Anglers with high-bowed boats need an electric trolling motor that bolts to the bow deck. It must hold the boat on a spot or a heading in wind and current, steer itself by satellite and compass, and take orders by radio remote or from keys on the mount. On the way to the next spot it has to lie flat on the deck, stowed by one person standing on deck, with no powered lift. It lives in salt and fresh water, gets spray and knocks, and is sold through boat dealers, who expect to change worn parts with ordinary tools.

The owner supplies the battery and breaker, bolts the mount down, and may add a sonar bracket beside the motor later.

The maker builds marine hardware in metal and plastic. It has no composites shop and doesn't wind motors.

| Need | Target or limit |
|---|---|
| Yearly volume | 4,000 |
| Static thrust | 445 N |
| Supply | 36 V, 2,160 W |
| Top propeller speed | 1,800 rpm |
| Shaft length | 75 in (1,905 mm) |
| Propeller axis below deck, deepest | at least 1.4 m |
| Depth adjustment | at least 1.2 m |
| Steering | a full turn each way; half a turn within 2 s |
| Steering torque, lasting | at least 14 N m |
| Mount seen from above, with its controls | at most 700 x 280 mm |
| Stowed height above deck | at most 300 mm |
| Mass with cables | at most 32 kg |
| Deck bolts | M6 or 1/4-20 |
| Sonar bracket screws | M8 |
| Surroundings | salt water, -5 to 40 °C |
| Sealing | IP65 above deck; lower unit watertight at 3 m |

---

**From thrust to deck**

1. **The ruling load is full thrust at full depth.** I set the propeller axis as much as 1,616 mm below the deck and the stow pivot 60 mm above it. The moment at the pivot is 445 N x 1.676 m = 746 N m. Steering through half a turn reverses it, so both directions need a solid stop.

2. **Propulsion sits at the bottom, steering at the deck, and the compass at the top.** A propulsion motor on top would need a long drive shaft and sealed bevel gears under water. A steering drive on top would need a second tube round the whole shaft to carry its reaction. At deck level the steering unit reacts straight into the mount, and the shaft slides through it. The compass rides about 2 m from the propulsion motor and turns with the thrust line.

3. **One pivot stows it.** Parallel links would share the load, but add joints that wear. The pivot lies 130 mm behind the shaft, so the stowed shaft lies 60 + 130 = 190 mm above the deck. The user slides the shaft most of the way up before the swing. The steering then turns the barrel crosswise, and the shaft slides home, 1,474 mm from its deepest setting, with the barrel on two padded cradles. The depth collar locks it there.

4. **A short-armed latch serves both positions.** A hook near the yoke's front, 174 mm from the pivot, would see only 4.3 kN, but that end swings away and stowing would need a second latch. One bar 45 mm behind the pivot drops into a step when deployed and a notch when stowed. It carries 746 / 0.045 = 16.6 kN. The stainless bar is 25 mm across with flats 20 mm apart, since a round bar would bear on a line. On each 7 mm base wall the 15 mm flat presses with 8,300 / (7 x 15) = 79 MPa. Reversed thrust goes into two M8 set screws under the yoke, about 2.1 kN each. Two springs seat the bar and a foot pedal withdraws it, which leaves both hands for the shaft.

5. **The base is a 6061-T6 extrusion** with a 6 mm floor and 7 mm walls: the section is constant, and milling adds the slots and the U cutout. Six 8 mm holes take either deck bolt. Tipping about the base's rear edge, each front bolt pulls 719 N m x 0.290 m / (2 x 0.0959 m²) = 1.1 kN.

**A shaft that bends and comes back**

6. **The shaft is a bought pultruded glass-epoxy tube, 44 x 30 mm.** At the steering tube's lower end it sees 445 x 1.607 = 715 N m, which gives 116 MPa beside its groove, against 600 MPa. An aluminium tube of that size would bend less, but yields at about 0.4% strain; the glass reaches 1.5% and springs back after hitting a rock. The price is movement: 445 x 1,607³ / (3 x 40,000 x 136,700) = 113 mm at full thrust. The groove takes steering torque from a rib in the steering tube.

**Turning it**

7. **Four spur stages drive the steering.** A worm would hold itself, but a blow on the skeg would go wholly into its teeth. Spurs can yield to it. The ratio is 72/12 x (36/12)³ = 162. The 0.18 N m motor gives 0.18 x 162 x 0.6 = 17.5 N m with 40% lost; I rate it at 16. At 3,200 rpm the shaft turns at 119 degrees a second.

8. **Two 55 x 72 mm ball bearings, 158.5 mm apart, carry the tube.** The lower one sees 445 x 1,789.5 / 158.5 = 5.0 kN, against a rating of 8.4 kN.

9. **Two small gears of 12 and 13 teeth read the output gear.** Their joint reading repeats only after 780 degrees. That exceeds the 720 degrees of travel, so position is known at power-on.

**Pushing water**

10. **The propeller is 282 mm across.** Ideal power for 445 N is 445^1.5 / √(2 x 1,000 x 0.0625) = 840 W. A 200 mm propeller would need 1,180 W before any blade loss.

11. **A brushless motor drives it directly.** 10 N m at 1,800 rpm is 1,885 W, so motor and inverter together need at least 87% efficiency. A smaller, faster motor would need a gearbox, with its noise and oil. The rear bearing takes thrust; the front one slides as the shaft warms. A 4 mm cross pin drives the hub.

**Salt, water and current**

12. **Metals are kept apart or protected.** Glass-epoxy washers part the aluminium steering case from the stainless yoke. Castings under water are A356, low in copper, with two zinc anodes. The steering castings stay above water and can be A380, which die-casts well.

13. **Leads follow the motion.** A coil cable climbs from the mount to the cap, and power leads run twisted down the shaft so that their fields cancel at the compass. The inverter sits against the front end bell, which the water cools. Both sides of the shaft adapter have an M8 thread for sonar, under rubber caps.

**How 4,000 a year are made**

- Covers, pedal, propeller and lower gear carrier: injection moulded, with draft and even walls. ASA where sun matters, PA6-GF30 where load does.
- Steering housings and upper gear carrier: die-cast, then bored and faced at the seats.
- Lower-unit castings: gravity-cast, with stock on sealing faces.
- Latch link: 316 sheet, laser-cut and bent. The yoke is a web and two sides of 8 mm duplex 2205 plate, laser-cut, welded through the full thickness and pickled; its pivot bores and loaded flanks are milled last.
- Mount pins, latch bar and motor shaft: turned 316.
- Output and compound gears: pressed and sintered steel, hardened.
- Bought: shaft, both motors, bearings, lip seals, O-rings, cables, keypad, label and fasteners.

**Order of assembly and service**

1. Stand the motor housing nose down. Fit shim, wave washer, Hall board and stator, then lower in the rotor with its bearings and rear bell.
2. Fit the cable entry and top plate. Wire the inverter with the front bell turned over; service loops coil up as it closes. Fit through bolts, nose and skeg.
3. Build the steering unit upward from its lower casting and bolt on the yoke.
4. Fit pedal, link and electronics box to the base. Pin in the steering unit, then add latch bar, springs, harness and covers.
5. Bond and pin the shaft in its adapter, screw it to the lower unit and pass it up through the steering tube.
6. Fit collar and cap, join the leads, then close the cap. The propeller goes on last, with one nut, so it also comes off first.

**Check against the brief**

| Target | Verdict |
|---|---|
| 4,000 a year | the processes suit it; cost and the hours for welding and milling are still to be worked out |
| 445 N thrust | to be tested; needs 840 of 1,885 W as ideal power |
| 36 V, 2,160 W | to be tested; 60 A at 36 V leaves 13% for losses and steering |
| 1,800 rpm | the motor is rated for it; under the propeller's load to be tested |
| 75 in shaft | met, 1,905 mm |
| Axis 1.4 m down | met, 1,616 mm |
| 1.2 m adjustment | met; the slide allows 1,474 mm, and 1,200 mm up from the deepest setting the blade tips still pass 275 mm below the deck |
| Full turn each way; half turn in 2 s | range met; 1.5 s at running speed, with starting and stopping to be tested |
| 14 N m | to be tested; rated at 16 N m, with the 40% loss assumed |
| 700 x 280 mm | met, about 630 x 246 mm with the pedal pressed |
| Stowed 300 mm | missed with a blade left upright, at about 331 mm; 262 mm once the blades are turned flat, so a label beside the keys tells the user to switch off and turn them in line with the shaft by hand |
| Stowed by one person | missed; nothing catches the shaft if a hand slips |
| 32 kg | to be tested; the pieces and cables add up to an estimated 28.7 kg, so weigh the first build |
| Deck bolts, sonar screws | met; 8 mm holes pass M6 and 1/4-20 (6.35 mm), and the adapter is tapped M8 |
| Salt, -5 to 40 °C | to be tested; at -5 °C the tightest front bearing fit loses 35 x 25 x 0.0000095 = 0.008 mm and grips, so its bore must go from H7 to G7. Zinc films over in fresh water, which calls for aluminium anodes |
| IP65, and 3 m | to be tested |
| Knocks | not shown; the shaft stands 5 times full thrust, the lower steering bearing only 1.7, so work out a rock's blow and size the bearing for it |
| Holding a spot or heading; remote, keys | to be tested afloat; antenna board and keypad are drawn, remote and software are still to be made |
| Worn parts, ordinary tools | met for propeller and anodes, with spanner and hex key; missed for shaft seals and bearings, which are pressed in, so supply rotor, bearings and rear bell as one spare |

Weak spots, all still open:

- The short latch arm works the yoke hard: an estimated 174 MPa, to be tested. If it gives way, thrust throws the shaft's top back over the deck, and 316 yields at 205. The yoke is therefore welded from duplex 2205 plate, which yields at 450 MPa; bending that plate takes a wider radius, which would leave the case screws and the set screws too little flat.
- Steering has no brake; gear friction and the control loop hold the heading. If the motor overheats while holding 14 N m, it needs one.
- Stowing has no lift assistance, and relies on the steering to turn the barrel crosswise. A slipping hand drops the lower unit and brings the collar down on fingers, so the steering tube needs a catch that stops the shaft from sliding down until it is released.
- The housing's thick skeg pad is prone to shrinkage and needs chills in the mould.

The model that follows doesn't have the catch yet. The catch, the yoke's trial and the other open points hold up its release. Next:

1. Work out the fatigue life of the yoke's welds, then weld a trial yoke, load it beyond full thrust and cycle it.
2. Weigh the sliding parts, size the catch for them, find it room between steering tube and collar, and drop-test it.
3. Reword the label, which has the user switch off too soon: steering needs power to turn the barrel crosswise, so the blades are turned last, with the shaft home.
4. Add a clip or strap for the blades, and check that blades turned flat by hand stay so while the boat runs.

design.py (build123d, millimetres) builds the pieces and their assembly, and ends with product, the parts list, where each made piece names the folder of its shop programs. Its other words: bodies: what moves as one, the first standing still; joins: how the copies of a body hold; joints: a tree, each at 0 in the pose drawn; after: joints that move first; holds_by: the pair that keeps a setting, or hand, or load; stops: copies that meet at the end of a range; loops: pins that close a linkage; couples: gears, screws, belts and cables; springs: their two ends; cables: drawn only; order: each copy with the way it comes from, and how far; show: about six seconds of the product at work; stands: false if it is held, hung or bolted down; mounted: what a wall, door or bench holds; along: threaded on before the wire is fixed; bends: pressed aside as the other moves; carries: the load of its use; yearly: how many are made in a year; spec: the ratings, loads, sizes and flows of such a product; drives: what moves each axis; tools: tool points with their payload; tolerances: datums, sizes and fits that matter, by piece. Part 1 of 4:

FILE: design.py
"""Bow-mount electric trolling motor: pivot mount, steering unit, 75 in shaft, cap and brushless lower unit."""

import math
from bisect import bisect
from functools import cache
from itertools import accumulate

from build123d import *


# Three origins: mount and steering unit on the deck, the cap on its seam, the lower unit on the propeller axis.
DECK, CAP_Z, MOTOR_Z = 1695, 2199, 143
SIDES = (-1, 1)
UP, DOWN, FORE, AFT, FAR, NEAR = (0, 0, 1), (0, 0, -1), (1, 0, 0), (-1, 0, 0), (0, 1, 0), (0, -1, 0)
CUT = Mode.SUBTRACT
WALL, LEAD_IN = 2.8, 0.6  # moulded covers, and the chamfer at a seat's mouth
ROOT = 0.7  # the radius at the root of a moulded rib or small boss; inside corners between walls have half the wall
PITCH = {3: 0.5, 4: 0.7, 5: 0.8, 6: 1, 8: 1.25}  # metric coarse threads

# ---- Base and latch; outlines are corners (x or y, z, radius)
BASE_X = (-373, 94)
BASE_HALF, FLOOR, WALL_IN, WALL_OUT, BEAD_OUT, BEAD_LOW, WALL_TOP = 112, 6, 78, 85, 92, 75, 88
BASE_SIDE = [(BASE_HALF, 0, 0.5), (BASE_HALF, FLOOR, 1), (WALL_OUT, FLOOR, 0.5), (WALL_OUT, BEAD_LOW, 1), (BEAD_OUT, BEAD_LOW, 1), (BEAD_OUT, WALL_TOP, 1), (WALL_IN, WALL_TOP, 1), (WALL_IN, FLOOR, 1)]
BASE_SECTION = BASE_SIDE + [(-y, z, r) for y, z, r in reversed(BASE_SIDE)]
THROAT_R, EDGE_BREAK = 48, 0.4  # U cutout round the shaft; the chamfer on its rims, on both sawn ends and on the deck holes
DECK_HOLE, DECK_BOLTS = 8, [(x, s * 103) for x in (-345, -268, -83) for s in SIDES]  # for M6 or 1/4-20 deck bolts; the deck ends at the U cutout, and no part of the harness lies over a hole
DECK_SINK = DECK_HOLE + 2 * EDGE_BREAK
PIVOT, LATCH = (-130, 60), (-175, 43)
PIN_D, PIN_HALF, PIN_GROOVE, PIN_NECK, PIN_PLAY, CLIP_Y, SPRING_Y = 20, 107.5, 15, 6, 0.05, WALL_OUT + 0.6, 98
BAR_D, BAR_FLATS, BAR_PLAY, SLOT_CORNER = 25, 20, 0.25, 5  # the latch bar bears on its flats, in the yoke and in the base
STOW_STOP, STOP_HEAD, STOP_WASHER = (-188, 59.5), 10, (6.4, 12, 1.6)  # a screw's head on each wall ends the swing, and leaves the bar unloaded
LEVEL_SCREWS = [(44, s * 57) for s in SIDES]  # deployed, the yoke stands on these; they are set until the bar just runs home
PEDAL_PIVOT, PEDAL_PIN_D, PEDAL_GROOVE, CRANK, PEDAL_SWING = (-356, 32), 10, 8, 34, 31
LATCH_TRAVEL = 2 * CRANK * math.sin(math.radians(PEDAL_SWING / 2))
CRANK_PIN = (PEDAL_PIVOT[0] + CRANK * math.sin(math.radians(PEDAL_SWING / 2)), PEDAL_PIVOT[1] + CRANK * math.cos(math.radians(PEDAL_SWING / 2)))
LINK_Y, LINK_T, LINK_W, LINK_BEND, LINK_WEB, LINK_L = 64.3, 3, 12, 4, (108, 134), math.dist(CRANK_PIN, LATCH)
SPRING_D, SPRING_WIRE, SPRING_HOOK = 15, 1.8, PIN_NECK / 2 + 0.85  # the last from a pin's axis to the middle of the first coil's wire
SPRING_L = math.dist(PIVOT, LATCH) - 2 * SPRING_HOOK
SPRING_ANGLE = math.degrees(math.atan2(PIVOT[1] - LATCH[1], PIVOT[0] - LATCH[0]))
HARNESS_SLOT, BRANCH_HOLE = (-252, -220, 22, 24), (-292, 44, 10)  # from x, to x, z, width; x, z, diameter
PEDAL_HALF, PEDAL_CHEEK, PEDAL_WALL, PEDAL_LIP = 77.2, 4.4, 3.5, -388
PEDAL_TOP = [(-472, 0), (-300, 0), (-300, 30), (-331, 58), (-341, 77, 7), (PEDAL_LIP, 74, 2), (-390, 86, 2), (-450, 103, 4)]
PEDAL_UNDER = [(-520, -20), (-280, -20), (-280, 66), (-333, 66), (-344, 19, 8), (-391, 22, 10), (-450, 78, 2), (-520, 78)]

# ---- Shrouds, rails and cradles
SHROUD_Y = (93, 123)
SHROUD_RIM = [(-375, 7, 8), (14, 7, 60), (130, -16, 8), (158, 19, 8), (116, 64, 30), (84, 87, 30), (-61, 115, 90), (-111, 107, 90), (-286, 75, 8), (-313, 106, 8), (-387, 87, 8), (-394, 45, 40), (-391, 20, 10)]
SHROUD_FACE = [(-358, 10, 7), (12, 10, 60), (106, -7, 7), (120, 16, 8), (100, 52, 30), (78, 76, 30), (-61, 94, 90), (-111, 87, 90), (-286, 61, 8), (-313, 74, 8), (-362, 68, 7), (-368, 45, 40), (-366, 22, 9)]
SHROUD_EAR = [(84, 84), (116, 60), (114, 80, 8), (105, 92, 10), (86, 101, 2)]
SHROUD_SCREWS = [(-328, 34, WALL_OUT), (-61, 81, BEAD_OUT), (85, 14, WALL_OUT)]  # x, z and the face that each boss stands on
SHROUD_SEAT = 3
SADDLE_Y, SADDLE_W, SADDLE_WALL, SADDLE_ROUND, SADDLE_BOSS, SADDLE_SEAT = 85, 14, 2.5, 1, 10.6, 3  # rails and cradles on the wall tops
RAIL = [(-311, 60), (-104, 60), (-113, 112, 6), (-131, 124, 6), (-308, 98, 4)]
HORN_X, HORN_TOP = (64.5, 83), 126  # the cradle's tall horn, under its rubber pad
CRADLE = [(8, 0), (157, 0), (153, 30, 6), (131, 68, 6), (112, 72, 6), (99, 93, 6), (86, 97, 2), (HORN_X[1], HORN_TOP, 2), (HORN_X[0], HORN_TOP, 2), (58, 103, 3), (50, 103, 3), (41, 126, 4), (32, 126, 4), (24, 114, 6)]
CRADLE_PAD = [(61, 122, 1), (86, 122, 1), (87, 135, 2), (83, 141), (65, 141)]  # its front is a ramp for the barrel, which slides in from outboard
PAD_HALF, PAD_SQUEEZE, PAD_STEM = 6.3, 1.2, (8.8, 14)
SADDLE_UNDER = [(-400, -20), (220, -20), (220, 22), (102, 22), (95, WALL_TOP), (-400, WALL_TOP)]
RAIL_SCREWS, CRADLE_SCREWS = (-270, -150), (35, 73)

# ---- Electronics box and harness
BOX_AT, BOX_SIZE, BOX_TOP, BOX_WALL, BOX_DRAFT, GASKET_T = (-299, -9), (74, 98), 80, 2.5, 1, 0.8
BOX_SCREWS = [(a * 37.5, b * 49.5) for a in SIDES for b in SIDES]
BOX_POSTS, BOX_POST_TOP = [(a * 23, b * 35) for a in SIDES for b in SIDES], 27
MAIN_BOARD, BOARD_T, BOX_SINK = (60, 84), 1.6, 9.4
MAIN_PLUGS = {"harness": (7, 24), "steering": (11, 0), "keypad": (-22, 0)}
GLAND_Z, GLAND_HOLE, GLAND_THREAD = BRANCH_HOLE[1], 12.3, 12
PANEL_PLAN = [(-386, -77, 8), (-252, -77, 8), (-252, 77, 8), (-386, 77, 8)]
PANEL_ROOF = [(-394, 60), (-246, 60), (-246, 94), (-313, 105, 30), (-394, 85)]
SEALING_WALL = (-0.3, 1.5)  # its outside and inside, from the box's skin
KEYPAD, KEYPAD_X, TAIL_X, PANEL_SEAT = (52, 68, 0.8), -346, -327, 3
STOW_LABEL, LABEL_Y = (44, 22, 0.3), 59  # beside the keypad, clear of the panel screws' wells
JUNCTION_X, JUNCTION_Y, JUNCTION_AFT, JUNCTION_FACE, JUNCTION_FOOT, RISER, SPACER_D = -104, 106, -152, 111, 107, 24, 7
JUNCTION_SIDE = [(JUNCTION_AFT, 6.5, 3), (JUNCTION_X + RISER / 2, 6.5, 3), (JUNCTION_X + RISER / 2, 64, 4), (-113, 64, 4), (-113, 42, 4), (JUNCTION_AFT, 42, 3)]  # its foot passes under the pivot pin
BOOT_FOOT, BOOT_L, BOOT_LEAN = 146, 42, 15  # the coil cable's boot on the junction leans aft
JUNCTION_SCREWS = [(-99, 15), (-99, 56), (-117, 35)]
FUSE_HOLDER, FUSE = (-139, 112.5, 33), (10.9, 3.8, 16.3)  # the mouth of the branch's fuse holder, which faces the shroud, and a mini blade fuse (ISO 8820-3)

# ---- Yoke and steering housings
YOKE_T, YOKE_HALF, YOKE_WELD, YOKE_X, YOKE_LOW, QUADRANT_R, NOTCH_SPARE = 8, 75.9, 5, (-140, 70), FLOOR + 2, 52, 1.5  # the web runs on under the pivot
QUADRANT_LOW, HORN_BLEND = 44, 18  # the quadrant's lower corner, and the radius by which the horn runs into the yoke's side
QUADRANT_BLEND = [(YOKE_X[0], 25, 5), (-145, 39, 27)]  # the quadrant's lower edge, which thrust stretches, sweeps up from the web's end
NOTCH_W, BUSH = BAR_FLATS + 0.8, (23, 11.5, 30)  # the stow notch; the pivot bush's outside, length and flange
FLANK, FLANK_END, FLANK_STOCK = LATCH[1] + BAR_FLATS / 2 + 0.05, LATCH[0] + 9, 0.5  # the face that thrust presses on the bar, milled after welding
YOKE_LEVEL = YOKE_LOW + 2 * YOKE_T  # up to here web, welds and sides are drawn as one section
ISOLATOR = (8.4, 16, 0.5)  # a glass-epoxy washer under each foot and each screw's washer parts the aluminium case from the stainless yoke
CASE_LOW, CASE_JOINT, CASE_TOP, CASE_WALL, CASE_DRAFT = YOKE_LOW + YOKE_T + ISOLATOR[2], 80, 190, 3.5, 1.5
CASE_FLOOR, FLANGE_LOW, FLANGE_TOP, BOSS_D, BOSS_LOW = CASE_LOW + 4, 74, 86.5, 84, -7
DOME = [(CASE_JOINT, 67, 67, -85, -131, 17), (122, 66, 65, -80, -125, 17), (150, 65, 62, -63, -105, 19), (180, 57, 55, -44, -83, 21), (CASE_TOP, 51, 49, -37, -73, 19)]  # z, front, half width, shoulder, tail, half tail
TUB = (67, 67, -85, -112, 37)
FLANGE = [(71, -71, 24), (71, 71, 24), (-88, 71, 20), (-117, 63, 10), (-136, 19, 10), (-136, -19, 10), (-117, -63, 10), (-88, -71, 20)]
CASE_SCREWS, CASE_SCREW_D, CASE_WASHER = [(x, s * 52) for x in (59, -110) for s in SIDES], 8, (8.4, 16, 1.6)
COLUMN_D, COLUMN_SPLIT, TUB_LOW = 17.6, 48, CASE_LOW + 0.5  # the case stands on the faced feet of the screws' columns, whose cores meet half way
CASE_DOWELS, DOWEL_PRESS, DOWEL_SLIP, CORD, CORD_GROOVE = [(40, -65), (-122, 35)], 3.98, 4.02, 2, (2.5, 1.6)
CASE_GLAND_Z = 35
TUBE_D, TUBE_BORE, TUBE_Z, TUBE_COLLAR = 55, 45, (-9, 198), 61
LINER, LINER_SEAT, LINER_BEAD = (44.3, 48.05, 24), (48, 25), (48.6, 2)  # the shaft slides in an acetal bush at each end of the tube, which a bead keeps in
STEER_BEARING, STEER_SEAL, LIP_D = (TUBE_D, 72, 9), (TUBE_D, 68, 8), 57  # bore, outside, width
STEER_SEAT = STEER_BEARING[1] - 0.02
SEAT_DEPTHS = (3, 12, 23)  # from a casting's outer face to the seal, the bearing and the bore's mouth
LOW_FACE = CASE_FLOOR + 1 - SEAT_DEPTHS[2]  # the lower seats count from here, just inside the boss
LOW_BEARING, TOP_BEARING = LOW_FACE + SEAT_DEPTHS[1], CASE_TOP - SEAT_DEPTHS[1] - STEER_BEARING[2]
CLIP_GROOVE, CLIP_T = 52, 2  # DIN 471 on 55

# ---- Steering gears: four spur stages, 162 to 1
MODULE, PINION, WHEEL, OUTPUT, SHIFT, BACKLASH = 1.5, 12, 36, 72, 0.4, 0.12
OUTPUT_Z, OUTPUT_FACE, OUTPUT_HUB, OUTPUT_HUB_D = 29, 12, 18, 67
PINION_L, WHEEL_L, DOWEL_D, DOWEL_PLAY, DOWEL_L, DOWEL_IN = 15, 7, 6, 0.03, 36, 7
AXLE_SEAT, AXLE_BOSS, END_FLOAT = 5.95, 11, 0.3  # each dowel is pressed into a boss of the lower casting, reamed in one set-up with the tube's bearing seat
MESH_ANGLES = (210, 130.5, 70.5, -74)  # from each axis to the next, starting at the tube
MESH_SPANS = (MODULE * (OUTPUT + PINION) / 2, *[MODULE * (WHEEL + PINION) / 2] * 3)
*GEAR_AT, STEER_MOTOR_AT = accumulate(((a * math.cos(math.radians(t)), a * math.sin(math.radians(t))) for a, t in zip(MESH_SPANS, MESH_ANGLES)), lambda p, q: (p[0] + q[0], p[1] + q[1]))
GEAR_Z = [OUTPUT_Z + k * PINION_L for k in range(3)]
# The die-cast upper carrier holds the dowels' tops. It stands on three posts at the height of the most loaded seat, and a deep web runs from that seat to the two nearest
POSTS, POST_TIES, POST_D, POST_TOP, POST_THREAD, CARRIER_T, CARRIER_TOP = [(-89, -42), (-29, -55.5), (-37, 52.5)], (222, 270, 90), 11, 52, 13.2, 3, 90
CARRIER_PLAN = [(-98, -48.5, 7), (-42, -54, 10), (-34, -62.3, 5), (-19, -62.3, 6.5), (-33, -20, 30), (-33, 20, 30), (-27, 50, 8), (-33, 61.5, 7), (-76, 42, 10), (-92, 33, 6), (-106.7, 33, 1.5), (-106.7, 17, 1.5), (-97, 11, 6)]
FENCE = [(-106.4, 17.7, 1.5), (-96.4, 17.7, 5), (-96.4, 32.3, 5), (-106.4, 32.3, 1.5)]
WEB_T, RIB_LOW, FENCE_AT, FENCE_LOW = 3.6, 82.5, (-103, 25), 50.5  # the ribs clear the top wheel; the motor's leads rise between the fence and the case's wall
STEER_MOTOR, STEER_MOTOR_SCREW, STEER_MOTOR_TURN, MOTOR_PINION_L, PINION_BORE = (45, 75), 14.5, 45, 9, 4.98
MOTOR_PILOT, TOWER_SEAT = 17.55, 8.5  # in the upper carrier: the bore for the motor's boss, and the depth of each dowel's reamed seat
KEY_W, KEY_L, KEY_DEEP = 6, 14, 3.5

# ---- Steering encoder: two gears that differ by one tooth run on the output gear, each with a magnet under an angle sensor.
# The pair of readings repeats after 12 x 13 teeth, 780 degrees of steering, so heading and turns are known as soon as power comes on
SENSE_TEETH, SENSE_ANGLES = (12, 13), (142.5, 170)
SENSE_Z, SENSE_FACE, SENSE_HUB, SENSE_PIN, SENSE_MAGNET = OUTPUT_Z + 4, 8, (11, 11.7), (5, 7.5), (6, 2.5)  # the last three: diameter and height
SENSE_AT = [(MODULE * (OUTPUT + count) / 2 * math.cos(math.radians(t)), MODULE * (OUTPUT + count) / 2 * math.sin(math.radians(t))) for count, t in zip(SENSE_TEETH, SENSE_ANGLES)]
ANGLE_BOARD_Z = SENSE_Z + SENSE_HUB[1] + 0.6  # the board clears the gates' stubs, and also keeps the two gears on their pins
ANGLE_BOARD = [(-21.5, -6, 2), (-7, -6, 1), (-7, 18, 6.9), (7.5, 18, 6.9), (7.5, -6, 1), (21.5, -6, 2), (21.5, 31, 4), (-21.5, 31, 4)]  # notched round the first gear's tower
ANGLE_SCREWS, ANGLE_PLUG = [(s * 15, 17) for s in SIDES], (14, 26)  # the socket stands clear of the second wheel, 27 under the first
SHELF_Z, SHELF_T, SHELF_SCREWS, SHELF_THREAD = 30, 2.5, [(-79, 36), (-64, -7)], 6.2  # the lower carrier, which holds the sense gears and their board
SHELF_PLAN = [(-88, -14, 6), (-57, -14, 5), (-57.5, 15, 30), (-40.5, 41, 5), (-62, 52, 6), (-86, 42, 6), (-97, 32, 4), (-97, 12, 4)]
LEAD_FORKS, FORK = [(-91.5, 16), (-90.5, 32)], (2.7, 5.5)  # they pinch the encoder's lead down on the carrier: slot and height

# ---- Shaft and depth collar
SHAFT_D, SHAFT_L, SHAFT_LOW = 44, 1905, 89
SHAFT_BORE, GROOVE_W, GROOVE_R = 30, 6.4, 19.3
COLLAR_D, COLLAR_L, COLLAR_GAP, COLLAR_BAYS, COLLAR_RIB, COLLAR_WALL = 64, 119, 1, 7, 2.6, 3
COLLAR_PITCH = (COLLAR_L - COLLAR_RIB) / COLLAR_BAYS
COLLAR_EAR, COLLAR_EAR_Z, COLLAR_BOSS, COLLAR_RECESS = 30, 4.5 * COLLAR_PITCH + COLLAR_RIB / 2, 10, 23.5  # the clamp is let into the collar, so that it turns clear inside the coil
CAM, CAM_PLATE, CAM_LEVER = (13, 12), 2, 56  # the cam's diameter and width; the lever's tip stands above the collar, where a finger hooks it
LOCK_PIN_AT, LOCK_PIN, LOCK_FLOOR = (-3, 95), (4, 12), 17  # a pin under each side cap backs up the bond; both lie aft of the axis, so the shaft fits only with its groove aft
DROP, LIFT = 64, 1410

# ---- Cap; rows are x, y from, y to, z from, z to, fullness above and below the seam, seam
CAP_N = (3.2, 4.5)
CAP = [(-156, -35, 35, -38, 24, CAP_N, 0), (-120, -43, 43, -46, 29, CAP_N, 0), (-46, -57, 57, -59, 40, CAP_N, 0), (-4, -61, 61, -56, 45, CAP_N, 0), (8, -61, 61, -54, 45, CAP_N, 0), (46, -58, 58, -49, 42, CAP_N, 0), (80, -51, 51, -48, 29, CAP_N, -10), (122, -36, 36, -46, 13, CAP_N, -10)]
CAP_ENDS, CAP_RAKE = (12, 16), 0.0004  # edge radius of tail and nose; lean of the sections for each mm from the shaft
TONGUE, SEAM_GROOVE = (1.4, 2.5, 1.8), (1.15, 2.75, 3.3)  # the base's tongue and the lid's groove: outside and inside, from the skin, and height
SEAM_LIP, SEAM_SEAL = (3.8, 4.7), (1.5, 2)  # the lid's inner lip, at its foot and at the roof, and the foam strip that the tongue presses
NECK_LOW, NECK_R, NECK_SLOPE, NECK_FLAT, NECK_SLIT, NECK_SLIT_TOP, NECK_EAR = -103, 36.5, 11, 28, 4, -78, 6
NECK_BOLT, SOCKET_D = (33.5, -92), (50, 48)
SHAFT_TOP = MOTOR_Z + SHAFT_LOW + SHAFT_L - CAP_Z
LID_SCREWS, LID_BOSS = [(x, s * y) for x, y in ((90, 28), (-89, 30)) for s in SIDES], 6
RELIEF_X, RELIEF_D, RELIEF_SEAT, RELIEF_NECK, RELIEF_L = -120, 33, -30, 26, 53  # the boot goes in from below, and the bracket's fork slides into its neck
BRACKET_POSTS, BRACKET_T = [(-138, 18, -39), (-102, 18, -46.5)], 1.5  # x, y and the floor of each post's hole
BRACKET_SCREWS = [(x, s * y) for x, y, _ in BRACKET_POSTS for s in SIDES]
SPLICE_AT, SPLICE, SPLICE_MOUTH, SPLICE_SCREW = (-54, 9.5, -10), (14, 36, 5.2), (7, 4), 6  # the bore takes 10 mm2 of strands, the mouth their insulation
SPLICE_TIP = 0.2  # the screws' tips above the axis, once the strands are packed
SLEEVE, SLEEVE_RIBS, TIES = (18, 27, 6.2), (-60, -48), (-67, -43.5)  # a closed boot from each end: outside, length, and the bore that grips the lead
BUNG, BUNG_FLANGE, TWIST = (SHAFT_BORE + 1, 15), (38, 3), (2, 3.6, 12.5)  # the last: the twisted pair's middle, its radius, and its turns down the shaft
BUNG_HOLES = [(TWIST[0], s * TWIST[1], 6) for s in SIDES] + [(-9, 0, 3.6)]  # x, y and bore, each under its lead's size
NECK_RIBS, DRAINS, DRAIN_R, DRAIN_D = (0, 35, 145, 180, 215, 325), (35, 145, 215, 325), 31, 5  # each drain lies under a rib, and serves both its sides
PLUG_AT, PLUG_W, PLUG_SEAT = (-58, -35), 12, -42  # spare way for a sonar cable
ANTENNA_X, ANTENNA_Z, ANTENNA_LOW, ANTENNA_RIM, ANTENNA_WALL = 35, 4, -5, 11, 2
ANTENNA_SIDE = [(-43, -30, 5), (43, -30, 5), (43, -15, 6), (66, -15, 4)]  # its tongue carries the compass forward, away from the power leads
ANTENNA_BOARD = ANTENNA_SIDE + [(x, -y, r) for x, y, r in reversed(ANTENNA_SIDE)]
ANTENNA_SCREWS, ANTENNA_PLUGS = [(a * 37, b * 24) for a in SIDES for b in SIDES], [(-36, s * 6) for s in SIDES]

# ---- Lower unit
BARREL_R, BARREL_REAR, KEEL, KEEL_HALF, KEEL_ANGLE = 53, -111, 57, 19, 41
NOSE_SEAM = [(102, -90), (105, -14), (118, 10), (134, 90)]
NOSE = [(100, 53.8, 57.8), (114, 53.1, 57.2), (128, 51.5, 56.9), (148, 45.7, 56), (174, 33.5, 40.5), (196, 19, 25), (210, 8, 11), (215, 3.4, 5)]  # x, radius, depth of the keel
NOSE_SCREWS, NOSE_SEAT, NOSE_BOSS, NOSE_RECESS = [(s * 31, -7) for s in SIDES], 149, 112, 17
NOSE_FLUTE = (172, 15, -3, 7)  # the recess runs out in a narrow flute: its floor, inner edge, height and width
NOSE_VENTS = [(14, 123, 14), (-46, 113, 9)]  # z, how far forward, height
PAD, PAD_TOP, PLATE_T = [(-46, -28, 9), (30, -38.5, 60), (94, -33, 28), (94, 33, 28), (30, 38.5, 60), (-46, 28, 9)], 59, 4
PLATE_TOP = PAD_TOP + PLATE_T
SEAL_SIDE = [(-38, -8, 4), (-25, -10, 4), (-22, -21.5, 4), (36, -22.8, 6), (42, -26, 6), (62, -26, 14), (78, -8, 14)]
SEAL_PATH = SEAL_SIDE + [(x, -y, r) for x, y, r in reversed(SEAL_SIDE)]
ENTRY_X, ENTRY_D, ENTRY_BORE, ENTRY_RING, ENTRY_FLANGE = 52, 32, 24, 42, (46, 1.5)
PLATE_SCREWS = [(x, s * y) for x, y in ((23, 15), (83, 14)) for s in SIDES]
ADAPTER_SCREWS, ADAPTER_SEAT = [(x, s * y) for x, y in ((-33, 18), (28, 28), (73, 25)) for s in SIDES], 76.5
ADAPTER_ROOF = [(-52, 50), (104, 50), (104, 83), (62, 88, 12), (34, 108, 12), (-38, 108, 6), (-52, 97)]
ADAPTER_SHOULDER, ADAPTER_TOP, ADAPTER_NECK, ADAPTER_ROUND, NECK_BLEND, SHAFT_SOCKET = 108, 133, (30.5, 27.3), 2, 4, SHAFT_D + 0.2
NECK_RING, DIMPLES, DIMPLE_D, DIMPLE_Z = (25.5, 3), [(63, 16.5), (76, 15.5)], 8, 111  # the ring round the shaft; two scallops in each side of the hump
HUMP = [(80, 91, 21), (98, 101, 17), (126, 77, 11), (ADAPTER_TOP, 68, 7)]  # z, front, half width
SIDE_BOSS_Z, SIDE_BOSS_D, SIDE_BOSS_Y, SKIRT_Y, SIDE_CAP_D, SIDE_CAP_SEAT = 82, 47, 45.5, (39.5, 43), 38, (33, 4)
SIDE_POCKET_FLOOR = 28
SKIRT = [(-44, PLATE_TOP), (-42, 47, 4), (-20, 41, 6), (14, 41, 6), (26.5, 56, 4), (27, PLATE_TOP)]
CHEEK = [(-44, PLATE_TOP), (27, PLATE_TOP), (24.6, 106.5, 23.5), (-24.6, 106.5, 23.5), (-26, 68, 2), (-43, 68, 2)]
SKEG_FOOT, SKEG_SEAT, SKEG_FOOT_T = [(-110, -20, 8), (-32, -20, 18), (-32, 20, 18), (-110, 20, 8)], -62, 6
SKEG_BLEND = [(-110.8, -29, 8), (-16, -29, 26), (-16, 29, 26), (-110.8, 29, 8)]  # the skeg's pad sweeps up into the barrel
SKEG_FIN = [(SKEG_SEAT, -108.6, -33.4, 7), (-72, -108.2, -39, 6.2), (-127, -106, -66, 3.8), (-137, -105, -80, 3.2), (-MOTOR_Z, -102.5, -94, 2.8)]  # z, trailing edge, leading edge, thickness
SKEG_SCREWS = [(x, s * 12.5) for x in (-97, -56) for s in SIDES]

# ---- Propeller drive
STATOR_D, STATOR_BORE, STACK, END_TURNS, SLOTS, ROTOR_D, POLES = 96, 57, (-86, 4), 9, 12, 55.6, 10
STATOR_MOUTH, STATOR_ROOT = 2.5, 3  # each slot is open to the bore, and its floor's corners are round, which leaves iron beside the through bolts
BULKHEAD, FRONT_BORE, FRONT_SEAT, FRONT_MOUTH, BELL_FRONT, PLATEAU = (24, 29), 98, 88, 99, 110, 85
REAR_FACE, SPIGOT_END, HUB_END = -121, -99, -129
REAR_BEARING, FRONT_BEARING, SHAFT_SEAL = (17, 40, 12), (17, 35, 10), (17, 30, 7)
STATOR_SEAT, BEARING_SEAT = STATOR_D - 0.08, FRONT_BEARING[1] + 0.015  # the last is H7: the front bearing's outer ring slides in it as the shaft warms
WAVE_WASHER, WAVE_HIGH = (29, 34.6, 0.4), 1.7  # for bearings 35 across: bore, outside, sheet, and height as fitted; it is 3.8 high when free, and presses the outer ring with 60 N
SHIM = (25, 34.9, 0.5)  # DIN 988, whose outside is 35 d12; it keeps the wave washer's crests off the aluminium
BEARING_FLOOR = BULKHEAD[0] + FRONT_BEARING[2] + WAVE_HIGH + SHIM[2]
TIE_BOLTS, TIE_THREAD, TIE_BOSS, FRONT_RIM = [(s * 30, s * 30) for s in SIDES], 11.4, 13, 48.7  # the bosses' ends are faced for the bonded seals
WINDOWS, WINDOW_D = [(-24, 24), (24, -24), (0, -34), (-34, 0)], 15
MOTOR_SHAFT_X, ROTOR_SEAT, PROP_SEAT, PROP_PIN_X, PROP_THREAD = (-197, 35), 22, -168, -135, (9.525, 1.058)  # 3/8-24 UNF
ROTOR_KEY_X, ROTOR_KEY_L = -40, 32
FRONT_JOURNAL, FRONT_SHOULDER = FRONT_BEARING[0] + 0.005, BULKHEAD[0]  # ground to k5: the front bearing, with C3 clearance, is pressed on by its inner ring up to the shoulder
JOURNAL_RELIEF = (16.6, 1.5)  # diameter and width: the wheel runs out in it, and it clears the ring's corner
INVERTER_D, TERMINAL_H, INVERTER_SCREWS, HEAT_PAD, HEAT_PAD_Z = 88, 10, [(-37, 0), (37, 0), (0, -39.5)], (62, 26, 1), -8
INVERTER_PLUGS = {"plus": (-21.5, 14), "minus": (29, 14), "bus": (35, -10), "sensors": (-35.5, -10), "winding": (-31.5, -21.5), "U": (-17, -29), "V": (0, -29), "W": (17, -29)}
HALL_BOARD, HALL_BOARD_AT, HALL_SEAT, HALL_PLUG, HALL_R = (42, 20), (0, 23), 20, (15, 3.5), 26  # it comes out through the stator's bore
HALL_NOTCH = FRONT_BEARING[1] + 3  # the front bearing passes the board as the rotor goes in or comes out
HALL_SCREWS, HALL_THREAD, ROTOR_END = [(s * 16.5, -6) for s in SIDES], 5.2, 15  # the screws stand inside that bore, clear of the end turns
ANODE, ANODE_BOSS, ANODE_PILOT = (28, 6), 18, 9.6  # it sits on bare metal, faced after casting and masked from the coat

# ---- Propeller
HUB = [(-122, 53), (-136, 51.5), (-152, 46), (-172, 37), (-192, 27.5), (-195, 25)]  # x, radius
HUB_WALL, HUB_WEB, NUT_POCKET, BLADE_EDGE, ROOT_FILLET = 3.3, 3.5, 43, 1.5, 2.5
HUB_RIBS = (-45, -15, 15, 45, 90)  # from each blade: four ribs take its root's moment to the boss
# The roots are wide and arched, which makes them strong with a wall that moulds sound: full thrust, 222 N a blade, gives 30 MPa, and presses one spot of the fillet with 40
BLADE = [(16, -30, 31, -162, 28, 6.3, 7), (50, -38, 40, -173.5, 21, 6.3, 7.5), (80, -32, 45, -180, 14, 6.2, 4.5), (110, -10, 50, -183.2, 10, 4, 2), (126, 8, 52, -184.2, 9, 2.8, 0.8),
         (133, 30, 47, -184.2, 8.5, 1.8, 0.2)]  # y, leading z, trailing z, trailing x, pitch angle, thickness, camber


# ---------------------------------------------------------------- outlines and lofts

def slope(degrees):
    return math.tan(math.radians(degrees))


def polar(r, degrees, about=(0, 0)):
    return about[0] + r * math.cos(math.radians(degrees)), about[1] + r * math.sin(math.radians(degrees))


def oblong(w, h, r, about=(0, 0)):
    return [(about[0] + a * w / 2, about[1] + b * h / 2, r) for a, b in ((-1, -1), (1, -1), (1, 1), (-1, 1))]


def outline(corners, z=0, at=Plane.XY):
    """A closed wire through corners (u, v) or (u, v, radius), z above the plane."""
    points, turns = [at.from_local_coords((c[0], c[1], z)) for c in corners], []
    for k, (p, corner) in enumerate(zip(points, corners)):
        a, b, r = (points[k - 1] - p).normalized(), (points[(k + 1) % len(points)] - p).normalized(), corner[2] if len(corner) > 2 else 0
        half = math.radians(a.get_angle(b)) / 2
        turns.append((p + a * (r / math.tan(half)), p + (a + b).normalized() * (r / math.sin(half) - r), p + b * (r / math.tan(half))) if r else (p,))
    edges = []
    for turn, following in zip(turns, turns[1:] + turns[:1]):
        edges += [Edge.make_three_point_arc(*turn)] if len(turn) > 1 else []
        edges.append(Edge.make_line(turn[-1], following[0]))
    return Wire(edges)


def inset(corners, by, least=0.4):
    """Corners that run anticlockwise, moved in by so much; a rounded one keeps the least radius."""
    points, moved = [Vector(c[0], c[1]) for c in corners], []
    for k, (p, corner) in enumerate(zip(points, corners)):
        a, b = (p - points[k - 1]).normalized(), (points[(k + 1) % len(points)] - p).normalized()
        q = p + Vector(-a.Y - b.Y, a.X + b.X) * (by / (1 + a.dot(b)))
        r = corner[2] if len(corner) > 2 else 0
        moved.append((q.X, q.Y, r and max(r - math.copysign(1, a.cross(b).Z) * by, least)))
    return moved


def prism(corners, z0, z1, draft=0, at=Plane.XY):
    """The outline at z0, drawn to z1 and narrowing by the draft."""
    if not draft:
        return Solid.extrude(Face(outline(corners, z0, at)), at.z_dir * (z1 - z0))
    return Solid.make_loft([outline(corners, z0, at), outline(inset(corners, abs(z1 - z0) * slope(draft)), z1, at)], ruled=True)


def across(corners, half):
    """A side view, drawn out to both sides."""
    return prism(corners, -half, half, at=Plane.XZ)


def peg(d, z0, z1, spot=(0, 0), draft=0, at=Plane.XY):
    """A round boss or hole, d across at z0, narrowing by the draft toward z1."""
    base, length = Plane(at.from_local_coords((*spot[:2], z0)), x_dir=at.x_dir, z_dir=at.z_dir * (z1 - z0)), abs(z1 - z0)
    return Solid.make_cone(d / 2, d / 2 - length * slope(draft), length, base) if draft else Solid.make_cylinder(d / 2, length, base)


def footed(d, z0, z1, spot, draft, root, at=Plane.XY):
    """A drafted boss that stands on a wall at z0, with a radius at its root."""
    r, high, foot = d / 2, abs(z1 - z0), d / 2 + root + 0.2
    profile = [(-0.5, 0), (high, 0), (high, r - high * slope(draft)), (0, r, root), (0, foot), (-0.5, foot)]
    return Location(Plane(at.from_local_coords((*spot, z0)), x_dir=at.x_dir, z_dir=at.z_dir * (z1 - z0))) * turned(profile)


def rib(a, b, thick, z0, z1, draft=0.5, at=Plane.XY):
    """A drafted rib from a to b, so thick at its root z0."""
    turn = math.degrees(math.atan2(b[1] - a[1], b[0] - a[0]))
    return prism([polar(thick / 2, turn + side, end) for end, side in ((a, -90), (b, -90), (b, 90), (a, 90))], z0, z1, draft, at)


def turned(profile, axis=Axis.Z):
    """The solid of a profile (along, radius)."""
    return Solid.revolve(Face(outline(profile, at=Plane.ZX if axis == Axis.Z else Plane.XY)), 360, axis)


def inside_corners(body):
    """The edges at which two faces meet in a sharp inside corner."""
    normals, corners = {}, ShapeList()
    for face in body.faces():
        for edge in face.edges():
            normal = face.normal_at(edge @ 0.5)
            if edge in normals and normals[edge].cross(normal).dot(edge % 0.5) > 0.1:
                corners.append(edge)
            normals[edge] = normal
    return corners


def rounded_end(body, way, radius):
    """The body with the rim of its last face in that direction rounded."""
    return body.fillet(radius, body.faces().sort_by(Axis((0, 0, 0), way))[-1].edges())


def eased(rows, count=14):
    """Rows of numbers at even steps, on curves that pass through the given rows and never overshoot them."""
    steps = [math.hypot(b[0] - a[0], max(abs(v - u) for u, v in zip(a[1:], b[1:]))) for a, b in zip(rows, rows[1:])]
    rates = [[(v - u) / h for u, v in zip(a, b)] for a, b, h in zip(rows, rows[1:], steps)]
    slopes = [rates[0], *([2 * p * q / (p + q) if p * q > 0 else 0 for p, q in zip(a, b)] for a, b in zip(rates, rates[1:])), rates[-1]]
    out = []
    for i in range(count):
        s, k = i * sum(steps) / (count - 1), 0
        while k < len(steps) - 1 and s > steps[k]:
            s, k = s - steps[k], k + 1
        t, h = s / steps[k], steps[k]
        out.append([(1 + 2 * t) * (1 - t) ** 2 * a + t * (1 - t) ** 2 * h * p + t * t * (3 - 2 * t) * b + t * t * (t - 1) * h * q for a, b, p, q in zip(rows[k], rows[k + 1], slopes[k], slopes[k + 1])])
    return out


def cap_section(x, y0, y1, z0, z1, above, below, mid, lean_rate, side):
    """Half of the cap's outline across X: a superellipse that leans in from the seam."""
    half, high, power = (y1 - y0) / 2, (z1 if side > 0 else z0) - mid, above if side > 0 else below
    lean, turns = min(lean_rate * abs(high), 0.6 * half), [k * math.pi / 400 for k in range(401)]
    rise = [abs(math.sin(t)) ** (2 / power) if 0 < k < 400 else 0 for k, t in enumerate(turns)]
    rake = x * CAP_RAKE * abs(high)  # gives nose and tail their draft
    fine = [Vector(x - rake * r, (half - lean * r) * math.copysign(abs(math.cos(t)) ** (2 / power), math.cos(t)), mid + high * r) for t, r in zip(turns, rise)]
    run = [0, *accumulate((b - a).length for a, b in zip(fine, fine[1:]))]
    spots = [(bisect(run, s := run[-1] * k / 12) - 1, s) for k in range(1, 12)]
    points = [fine[0], *(fine[i] + (fine[i + 1] - fine[i]) * ((s - run[i]) / (run[i + 1] - run[i])) for i, s in spots), fine[-1]]
    ways = [Vector(-way * rake, -lean, way * high).normalized() * (run[-1] / 12) for way in (1, -1)]
    return Wire([Edge.make_spline(points, ways, parameters=list(range(13)), scale=False), Edge.make_line((x, y0, mid), (x, y1, mid))])


def cap_rows(wall=0):
    """The cap's rows, a wall further in, with both ends rounded off."""
    rows = [(r[0], r[1] + wall, r[2] - wall, r[3] + wall, r[4] - wall, *r[5], r[6]) for r in CAP]
    ends = []
    for way, row, inner, radius in ((1, rows[0], rows[1], CAP_ENDS[0] - wall), (-1, rows[-1], rows[-2], CAP_ENDS[1] - wall)):
        end = []
        for f in (0.12, 0.3, 0.5, 0.7, 0.87, 0.97, 1):
            back, edge = wall + radius * (1 - math.sqrt(1 - f * f)), radius * (1 - f)
            x, y0, y1, z0, z1, *rest = (a + (b - a) * back / abs(inner[0] - row[0]) for a, b in zip(row, inner))
            end.append((x, y0 + edge, y1 - edge, z0 + edge, z1 - edge, *rest))
        ends.append(end[::way])
    return eased(ends[0] + rows[1:-1] + ends[1], 34)


@cache
def cap_body(side, wall=0):
    """The cap above (1) or below (-1) its seam; with a wall, the room inside, which reaches 1 past the seam."""
    rows = [(*r[:7], r[7] - side * bool(wall)) for r in cap_rows(wall)]
    near = [(rows[max(k - 1, 0)], rows[min(k + 1, len(rows) - 1)]) for k in range(len(rows))]
    steep = [min(math.hypot(1, abs(b[1] - a[1]) / (b[0] - a[0])), 4) for a, b in near]
    return Solid.make_loft([cap_section(*r, slope(2) * s, side) for r, s in zip(rows, steep)])


def cap_seam(low, high):
    """The layer between two heights above the cap's seam."""
    rows = cap_rows()
    under, over = ([(row[0], -80, row[7] + z) for row in rows] for z in (low, high))
    return Solid.extrude(Face(Wire([Edge.make_spline(under), Edge.make_line(under[-1], over[-1]), Edge.make_spline(over[::-1]), Edge.make_line(over[0], under[0])])), (0, 160, 0))


def seam_outline(wall, z):
    """The seam's outline seen from above, that far inside the skin."""
    near, far = ([(row[0], row[k], z) for row in cap_rows(wall)] for k in (1, 2))
    return Wire([Edge.make_spline(near), Edge.make_line(near[-1], far[-1]), Edge.make_spline(far[::-1]), Edge.make_line(far[0], near[0])])


def seam_band(outside, inside, low, high):
    """A band along the seam, between two depths from the skin and two heights."""
    columns = [Solid.extrude(Face(seam_outline(wall, -30)), (0, 0, 60)) for wall in (outside, inside)]
    return (columns[0] - columns[1]) & cap_seam(low, high)


def teeth(count, shift, z=0, thin=0):
    """The outline of an involute gear with a tooth on +x; thin takes so much off all round, for draft."""
    pressure, pitch = math.radians(20), MODULE * count / 2
    base, tip, root = pitch * math.cos(pressure), pitch + MODULE * (1 + shift) - thin, pitch - MODULE * (1.25 - shift) - thin
    involute = lambda angle: math.tan(angle) - angle
    at_base = (math.pi / 2 + 2 * shift * math.tan(pressure)) / count - (BACKLASH / 2 + thin / math.cos(pressure)) / pitch + involute(pressure)
    start = max(base, root)
    flank = [(r, math.degrees(at_base - involute(math.acos(min(base / r, 1))))) for r in (start + (tip - start) * (k / 4) ** 1.5 for k in range(5))]
    edges = []
    for k in range(count):
        up, down, following = ([(*polar(r, (k + step) * 360 / count + side * half), z) for r, half in flank] for step, side in ((0, -1), (0, 1), (1, -1)))
        floor = [(*polar(root, (k + step) * 360 / count + side * flank[0][1]), z) for step, side in ((0, 1), (1, -1))] if root < base else []
        gap = [down[0], *floor, following[0]]
        edges += [Edge.make_spline(up), Edge.make_line(up[-1], down[-1]), Edge.make_spline(down[::-1]), *map(Edge.make_line, gap, gap[1:])]
    return Wire(edges)


# ---------------------------------------------------------------- mount


LATCH_SLOT = oblong(BAR_D + LATCH_TRAVEL + 0.1, BAR_FLATS + BAR_PLAY, SLOT_CORNER, (LATCH[0] - LATCH_TRAVEL / 2, LATCH[1]))


def base_holes():
    """The base's drilled holes: (mouth, direction, diameter, depth, tapped)."""
    holes = [((x, y, 0), (0, 0, 1), DECK_HOLE, FLOOR, False) for x, y in DECK_BOLTS]
    holes += [((BOX_AT[0] + x, BOX_AT[1] + y, 0), (0, 0, 1), 4.5, FLOOR, False) for x, y in BOX_POSTS]
    holes += [((x, -WALL_OUT, z), (0, 1, 0), d, 2 * WALL_OUT, False) for (x, z), d in ((PIVOT, PIN_D), (PEDAL_PIVOT, PEDAL_PIN_D))]
    holes += [((BRANCH_HOLE[0], WALL_OUT, BRANCH_HOLE[1]), (0, -1, 0), BRANCH_HOLE[2], WALL_OUT - WALL_IN, False)]
    holes += [((x, s * face, z), (0, -s, 0), 5, face - WALL_IN, True) for x, z, face in SHROUD_SCREWS for s in SIDES]
    holes += [((x, WALL_OUT, z), (0, -1, 0), 4, WALL_OUT - WALL_IN, True) for x, z in JUNCTION_SCREWS]
    holes += [((STOW_STOP[0], s * WALL_OUT, STOW_STOP[1]), (0, -s, 0), 6, WALL_OUT - WALL_IN, True) for s in SIDES]
    holes += [((x, y, 0), (0, 0, 1), 8, FLOOR, True) for x, y in LEVEL_SCREWS]
    holes += [((x, s * SADDLE_Y, WALL_TOP), (0, 0, -1), 4, 9, True) for x in RAIL_SCREWS + CRADLE_SCREWS for s in SIDES]
    return holes


def drilled(mouth, way, d, depth):
    return peg(d, 0, depth, at=Plane(mouth, z_dir=way))


def tapped(mouth, way, d, depth):
    """A blind tapped hole: the thread, and the tap drill's hole and point beyond it."""
    core, more = d - PITCH[d], 1.5 * PITCH[d] + 0.2
    return Location(Plane(mouth, z_dir=way)) * turned([(0, 0), (depth + more + 0.3 * core, 0), (depth + more, core / 2), (depth, core / 2), (depth, d / 2), (0, d / 2)])


def make_base():
    with BuildPart() as base:
        add(prism(BASE_SECTION, *BASE_X, at=Plane.YZ))
        chamfer(base.faces().filter_by(Axis.X).edges(), EDGE_BREAK)
        for z, r in ((0, THROAT_R + EDGE_BREAK), (EDGE_BREAK, THROAT_R), (FLOOR - EDGE_BREAK, THROAT_R), (FLOOR, THROAT_R + EDGE_BREAK)):  # U cutout
            with BuildSketch(Plane.XY.offset(z)):
                with Locations((BASE_X[1], 0)):
                    SlotCenterToCenter(2 * BASE_X[1], 2 * r)
        loft(ruled=True, mode=CUT)
        with BuildSketch(Plane.XZ):  # the latch bar's slots
            add(Face(outline(LATCH_SLOT)))
        extrude(amount=WALL_OUT, both=True, mode=CUT)
        with BuildSketch(Plane.XZ.offset(-WALL_IN)):  # the battery cable's way out
            with Locations(((HARNESS_SLOT[0] + HARNESS_SLOT[1]) / 2, HARNESS_SLOT[2])):
                SlotCenterToCenter(HARNESS_SLOT[1] - HARNESS_SLOT[0], HARNESS_SLOT[3])
        extrude(amount=WALL_IN - WALL_OUT, mode=CUT)
        add([(tapped if way[2] < 0 else drilled)(mouth, way, d, depth) for mouth, way, d, depth, _ in base_holes()], mode=CUT)
        add([peg(DECK_SINK, z, FLOOR / 2, spot, 45) for spot in DECK_BOLTS for z in (0, FLOOR)], mode=CUT)
        add([peg(BOX_SINK, 0, BOX_SINK / 2 - 1, (BOX_AT[0] + x, BOX_AT[1] + y), 45) for x, y in BOX_POSTS], mode=CUT)
    return base.part

@cache
def shroud_body(wall=0):
    """The near shroud from its rim out to its flat side; with a wall, the room inside."""
    rim, face = SHROUD_Y
    levels = []
    for out, closed in ((0, 0), (0.55, 0.3), (1, 1)):
        corners = [tuple(u + (v - u) * closed for u, v in zip(a, b)) for a, b in zip(SHROUD_RIM, SHROUD_FACE)]
        corners = [(x, z, r + 2 * wall * closed) for x, z, r in inset(corners, wall * (1 - 0.3 * closed))]  # the room's floor has wider corners
        levels.append(outline(corners, rim + (face - rim) * out - wall * closed - (0.5 if wall and not out else 0), Plane.XZ))
    return Solid.make_loft(levels)


def shroud_notches(far):
    """Openings in the rim: for the base's flange, and on the far side for the harness."""
    notches = [prism([(-357, -30), (78, -30), (78, 20), (-357, 20)], 90, BASE_HALF + 1, 4, Plane.XZ)]
    return notches + [prism(oblong(33, 70, 0, (JUNCTION_X, 100)), 90, 119, 4, Plane.XZ)] * far


def shroud(far):
    rim, face = SHROUD_Y
    with BuildPart() as cover:
        add(shroud_body())
        add(prism(SHROUD_EAR, rim, rim + WALL, at=Plane.XZ))
        add(rounded_end(shroud_body(WALL), NEAR, WALL / 2), mode=CUT)
        add(shroud_notches(far), mode=CUT)
        add([rib((x, 24), (x, 52), 1.7, face - WALL + 0.5, face - WALL - 4, at=Plane.XZ) for x in (-260, -200, -30, 30)])
        fillet(inside_corners(cover.part).filter_by_position(Axis.Y, -face, WALL - face + 0.1), ROOT)
        for x, z, foot in SHROUD_SCREWS:
            add(footed(15, face - WALL, foot, (x, z), 1, ROOT, Plane.XZ))
            add(peg(10.4, face, foot + SHROUD_SEAT, (x, z), 1, Plane.XZ), mode=CUT)
            add(peg(6, foot, face, (x, z), at=Plane.XZ), mode=CUT)
    return cover.part


def make_near_shroud():
    return shroud(far=False)


def make_far_shroud():
    with BuildPart() as cover:
        add(shroud(far=True))
        mirror(about=Plane.XZ, mode=Mode.REPLACE)
    return cover.part


def saddle_body(profile, wall=0):
    """A narrow block with that side view, drafted from the wall top; with a wall, the room inside."""
    foot, top = SADDLE_W / 2 + 0.75 - wall, SADDLE_W / 2 + 0.75 - wall - 160 * slope(0.6)
    return across(inset(profile, wall, 0.6 * wall), SADDLE_W) & prism([(-foot, -10), (foot, -10), (top, 150), (-top, 150)], -400, 200, at=Plane.YZ)


def saddle(profile, screws):
    with BuildPart() as piece:
        add(saddle_body(profile))
        add(saddle_body(profile, SADDLE_WALL), mode=CUT)
        add([prism(oblong(SADDLE_BOSS, SADDLE_W - 2, 0, (x, 0)), WALL_TOP, 140, -0.5) & saddle_body(profile, 1) for x in screws])
        add(across(SADDLE_UNDER, SADDLE_W), mode=CUT)
        fillet(inside_corners(piece.part), SADDLE_ROUND)
        for x in screws:
            add(peg(7.6, WALL_TOP + SADDLE_SEAT, 140, (x, 0), -0.5), mode=CUT)
            add(peg(4.5, WALL_TOP, WALL_TOP + SADDLE_SEAT, (x, 0)), mode=CUT)
    return piece.part


def make_side_rail():
    return saddle(RAIL, RAIL_SCREWS)


def make_stow_cradle():
    return saddle(CRADLE, CRADLE_SCREWS)


STOWED_AXIS = (PIVOT[0] + PIVOT[1] + DECK - MOTOR_Z - LIFT, PIVOT[1] - PIVOT[0])  # where the barrel lies when it is slid home


def make_cradle_pad():
    """Hollowed for the barrel, which presses it; its stem sits in the well of the cradle's front screw."""
    stem, deep = PAD_STEM
    with BuildPart() as pad:
        add(across(CRADLE_PAD, PAD_HALF))
        add([across([(x, z, 1) for x, z, *_ in CRADLE], SADDLE_W), peg(2 * BARREL_R, -SADDLE_W, SADDLE_W, (STOWED_AXIS[0], STOWED_AXIS[1] + PAD_SQUEEZE), at=Plane.XZ)], mode=CUT)
        add(Pos(CRADLE_SCREWS[1], 0, HORN_TOP) * turned([(-deep, 0), (0, 0), (0, stem / 2), (2 - deep, stem / 2 - 0.1), (-deep, stem / 2 - 1)]))
    return pad.part


def pedal_body(cheek=0, wall=0):
    return across(inset(PEDAL_TOP, wall, 0.6 * wall), 90) & prism([(-500, cheek - PEDAL_HALF), (-290, cheek - PEDAL_HALF), (-290, PEDAL_HALF - cheek), (-500, PEDAL_HALF - cheek)], -5, 110, 0.55)


def make_pedal():
    with BuildPart() as pedal:
        add(pedal_body())
        add(pedal_body(PEDAL_CHEEK, PEDAL_WALL), mode=CUT)
        add(prism([(PEDAL_LIP + 0.5, PEDAL_CHEEK - PEDAL_HALF), (-290, PEDAL_CHEEK - PEDAL_HALF), (-290, PEDAL_HALF - PEDAL_CHEEK), (PEDAL_LIP + 0.5, PEDAL_HALF - PEDAL_CHEEK)], -5, 110, 0.55), mode=CUT)
        add(across(PEDAL_UNDER, 90), mode=CUT)
        fillet(inside_corners(pedal.part), PEDAL_WALL / 2)
        under_tread = across([(-452, 86), (-391, 76), (-392, 85), (-448.5, 100.5)], 90)
        add([rib((-460, y), (-380, y), 2.4, 104, 70) & under_tread for y in range(-48, 49, 24)])
        fillet(inside_corners(pedal.part).filter_by(Axis.Y, reverse=True), ROOT)
        add([peg(PEDAL_PIN_D + 0.2, -90, 90, spot, at=Plane.XZ) for spot in (PEDAL_PIVOT, CRANK_PIN)], mode=CUT)
    return pedal.part


def pin_profile(d, half, grooves, middle=None):
    """A chamfered pin with grooves (from, to, diameter) at both ends; middle is a larger size between them."""
    r = (d - PIN_PLAY) / 2
    end = [p for a, b, low in grooves for p in ((a, r), (a, low / 2), (b, low / 2), (b, r))] + [(half - 0.8, r), (half, r - 0.8), (half, 0)]
    end[:1] = [(end[0][0] - 0.5, middle / 2), (end[0][0], middle / 2 - 0.5)] if middle else end[:1]
    return [(-z, radius) for z, radius in reversed(end)] + end


CROSS_PIN = (PIN_D, PIN_HALF, [(CLIP_Y, CLIP_Y + 1.55, PIN_GROOVE), (SPRING_Y - SPRING_D / 2 - 0.3, SPRING_Y + SPRING_D / 2 + 0.3, PIN_NECK)])
PEDAL_PIN = (PEDAL_PIN_D, WALL_OUT + 4, [(CLIP_Y, CLIP_Y + 1.05, PEDAL_GROOVE)])
CRANK_SHAFT = (PEDAL_PIN_D, WALL_IN - 0.7, [])  # the base's walls keep it in


def revolved(profile, axis=Axis.Z):
    with BuildPart() as piece:
        with BuildSketch(Plane.ZX if axis == Axis.Z else Plane.XY):
            add(Face(outline(profile)))
        revolve(axis=axis)
    return piece.part


def make_cross_pin():
    return revolved(pin_profile(*CROSS_PIN))


def make_latch_bar():
    with BuildPart() as bar:
        add(turned(pin_profile(*CROSS_PIN, BAR_D)))
        add([prism(oblong(BAR_D, BAR_D, 0, (0, s * (BAR_FLATS + BAR_D) / 2)), -PIN_HALF, PIN_HALF) for s in SIDES], mode=CUT)
    return bar.part


def make_pedal_pin():
    return revolved(pin_profile(*PEDAL_PIN))


def make_crank_pin():
    return revolved(pin_profile(*CRANK_SHAFT))


def channel(half, thick, bend, level, way):
    """The section of a web and its two bends, which turn up (1) or down (-1) and end at that level."""
    with BuildSketch() as section:
        with Locations((0, level)):
            SlotCenterToCenter(2 * (half - thick - bend), 2 * (bend + thick))
            SlotCenterToCenter(2 * (half - thick - bend), 2 * bend, mode=CUT)
            Rectangle(4 * half, 40, align=(Align.CENTER, Align.MIN if way > 0 else Align.MAX), mode=CUT)
    return section.sketch


def link_side():
    with BuildSketch() as side:
        with Locations((LINK_L / 2, 0)):
            Rectangle(LINK_L, LINK_W)
        Circle(9.5)
        with Locations((LINK_L, 0)):
            Circle(BAR_D / 2 + 5)
        fillet(side.vertices().filter_by(lambda v: abs(v.Y) > 5), 8)
        Circle(PEDAL_PIN_D / 2 + 0.1, mode=CUT)
        with Locations((LINK_L, 0)):
            Circle(BAR_D / 2 + 0.15, mode=CUT)
    return side.sketch


def make_latch_link():
    with BuildPart() as link:
        extrude(Plane.YZ.offset(LINK_WEB[0]) * channel(LINK_Y + LINK_T, LINK_T, LINK_BEND, LINK_W / 2, -1), amount=LINK_WEB[1] - LINK_WEB[0])
        for y in (LINK_Y, -LINK_Y - LINK_T):
            extrude(Plane.XZ.offset(y) * link_side(), amount=LINK_T)
    return link.part


def tube(d, bore, length):
    with BuildPart() as piece:
        with BuildSketch():
            Circle(d / 2)
            Circle(bore / 2, mode=CUT)
        extrude(amount=length)
    return piece.part


def make_latch_spring():
    return tube(SPRING_D, SPRING_D - 2 * SPRING_WIRE, SPRING_L)  # the coils' envelope; one end hooks round the cross pin's neck, the other round the latch bar's


def box_body(wall=0):
    return prism(inset(oblong(*BOX_SIZE, 14), wall), BOX_TOP, FLOOR + wall, BOX_DRAFT)


def box_glands():
    """Where the two glands stand on the box's leaning walls: far side, front."""
    lean = (BOX_TOP - GLAND_Z) * slope(BOX_DRAFT)
    return [Plane((BRANCH_HOLE[0] - BOX_AT[0], BOX_SIZE[1] / 2 - lean, GLAND_Z), z_dir=(0, 1, -slope(BOX_DRAFT))), Plane((BOX_SIZE[0] / 2 - lean, 0, GLAND_Z), z_dir=(1, 0, -slope(BOX_DRAFT)))]


def box_gland_holes(out):
    return [peg(GLAND_HOLE, -BOX_WALL - 1, out, at=Plane(seat.origin, z_dir=way)) for seat, way in zip(box_glands(), ((0, 1, 0), (1, 0, 0)))]


BOX_FLANGE = oblong(BOX_SIZE[0] + 12, BOX_SIZE[1] + 12, 6)


def make_electronics_box():
    with BuildPart() as box:
        add(rounded_end(box_body(), DOWN, 1.5 * BOX_WALL))
        add(prism(BOX_FLANGE, BOX_TOP - 3, BOX_TOP))
        add(box_body(BOX_WALL), mode=CUT)
        fillet(inside_corners(box.part), BOX_WALL / 2)
        add([peg(7.4, BOX_TOP - 3, BOX_TOP - 12, spot, 1) for spot in BOX_SCREWS])
        for spot in BOX_POSTS:
            add([peg(9.5, FLOOR + 1, FLOOR + 11, spot, 1), peg(6.4, FLOOR + 11, BOX_POST_TOP, spot, 1)])
        fillet(inside_corners(box.part), ROOT)
        add([peg(2.85, BOX_TOP, BOX_TOP - 10.2, spot, 0.55) for spot in BOX_SCREWS], mode=CUT)
        for spot in BOX_POSTS:  # an insert from below, the board's screw from above
            add([peg(5, FLOOR, FLOOR + 9, spot), peg(2.35, BOX_POST_TOP, BOX_POST_TOP - 9.5, spot, 0.55)], mode=CUT)
        add(box_gland_holes(1), mode=CUT)
    return box.part


def make_box_gasket():
    with BuildPart() as gasket:
        with BuildSketch():
            add(Face(outline(BOX_FLANGE)))
            add(Face(outline(inset(oblong(*BOX_SIZE, 14), BOX_WALL))), mode=CUT)
            with Locations(*BOX_SCREWS):
                Circle(2, mode=CUT)
        extrude(amount=1)
    return gasket.part


PANEL_RIM, PANEL_SCREWS = BOX_TOP + GASKET_T, [(BOX_AT[0] + x, BOX_AT[1] + y) for x, y in BOX_SCREWS]


def panel_body(wall=0):
    return prism(inset(PANEL_PLAN, wall), PANEL_RIM, 110, 4) & across(inset(PANEL_ROOF, wall), 90)


def sealing_wall():
    """Under the panel, on the box's gasket, with a boss for each screw."""
    land, (outside, inside) = oblong(*BOX_SIZE, 14, BOX_AT), SEALING_WALL
    with BuildPart() as wall:
        add(prism(inset(land, outside), PANEL_RIM, 110, -0.5))
        add(prism(inset(land, inside), PANEL_RIM, 110, 0.5), mode=CUT)
        for spot, (x, y) in zip(PANEL_SCREWS, BOX_SCREWS):
            add([peg(10.6, PANEL_RIM, 110, spot, -0.55), rib(spot, (spot[0] - math.copysign(5, x), spot[1] - math.copysign(5, y)), 5.6, PANEL_RIM, 110, -0.55)])
        fillet(inside_corners(wall.part), (inside - outside) / 2)
    return wall.part


def make_display_panel():
    with BuildPart() as panel:
        add(panel_body())
        add(panel_body(WALL), mode=CUT)
        fillet(inside_corners(panel.part), WALL / 2)
        add(sealing_wall() & panel_body(1))
        fillet(inside_corners(panel.part), ROOT)
        for spot in PANEL_SCREWS:  # wells, so that it comes off with the mount on deck
            add([peg(7.2, PANEL_RIM + PANEL_SEAT, 110, spot, -0.55), peg(3.9, PANEL_RIM, PANEL_RIM + PANEL_SEAT, spot)], mode=CUT)
        add(prism(oblong(3, 16, 1, (TAIL_X, BOX_AT[1])), PANEL_RIM, 110), mode=CUT)  # for the keypad's tail
    return panel.part


def make_harness_retainer():
    with BuildPart() as plate:
        with BuildSketch():
            add(Face(outline([(-124, 30, 5), (-104, 8, 5), (-92, 8, 5), (-92, 63, 5), (-104, 63, 5), (-124, 40, 5)])))
            with Locations(*JUNCTION_SCREWS):
                Circle(2.25, mode=CUT)
        extrude(amount=2)
    return plate.part


def grommet(span, width, bore):
    """Lines a slot or hole in the base's wall: a flange outside, and a barb that opens inside."""
    wall = WALL_OUT - WALL_IN
    flange, body, barb = [(width + 6, 2), (width + 6, 0)], [(width + 0.4, 0), (width + 0.4, -wall)], [(width + 1.8, -wall), (width - 1, -wall - 2.5)]
    with BuildPart() as piece:
        for levels, mode in ((flange, Mode.ADD), (body, Mode.ADD), (barb, Mode.ADD), ([(bore + 0.3, 2), (bore, -wall - 2.5)], CUT)):
            for d, z in levels:
                with BuildSketch(Plane.XY.offset(z)):
                    SlotCenterToCenter(span, d) if span else Circle(d / 2)
            loft(ruled=True, mode=mode)
    return piece.part


def make_slot_grommet():
    return grommet(HARNESS_SLOT[1] - HARNESS_SLOT[0], HARNESS_SLOT[3], 20)


def make_round_grommet():
    return grommet(0, BRANCH_HOLE[2], 6.2)


def board_outline(corners, holes, d):
    with BuildPart() as board:
        with BuildSketch():
            add(Face(outline(corners)))
            with Locations(*holes):
                Circle(d / 2, mode=CUT)
        extrude(amount=BOARD_T)
    return board.part


def make_main_board():
    return board_outline(oblong(*MAIN_BOARD, 8), BOX_POSTS, 3.2)
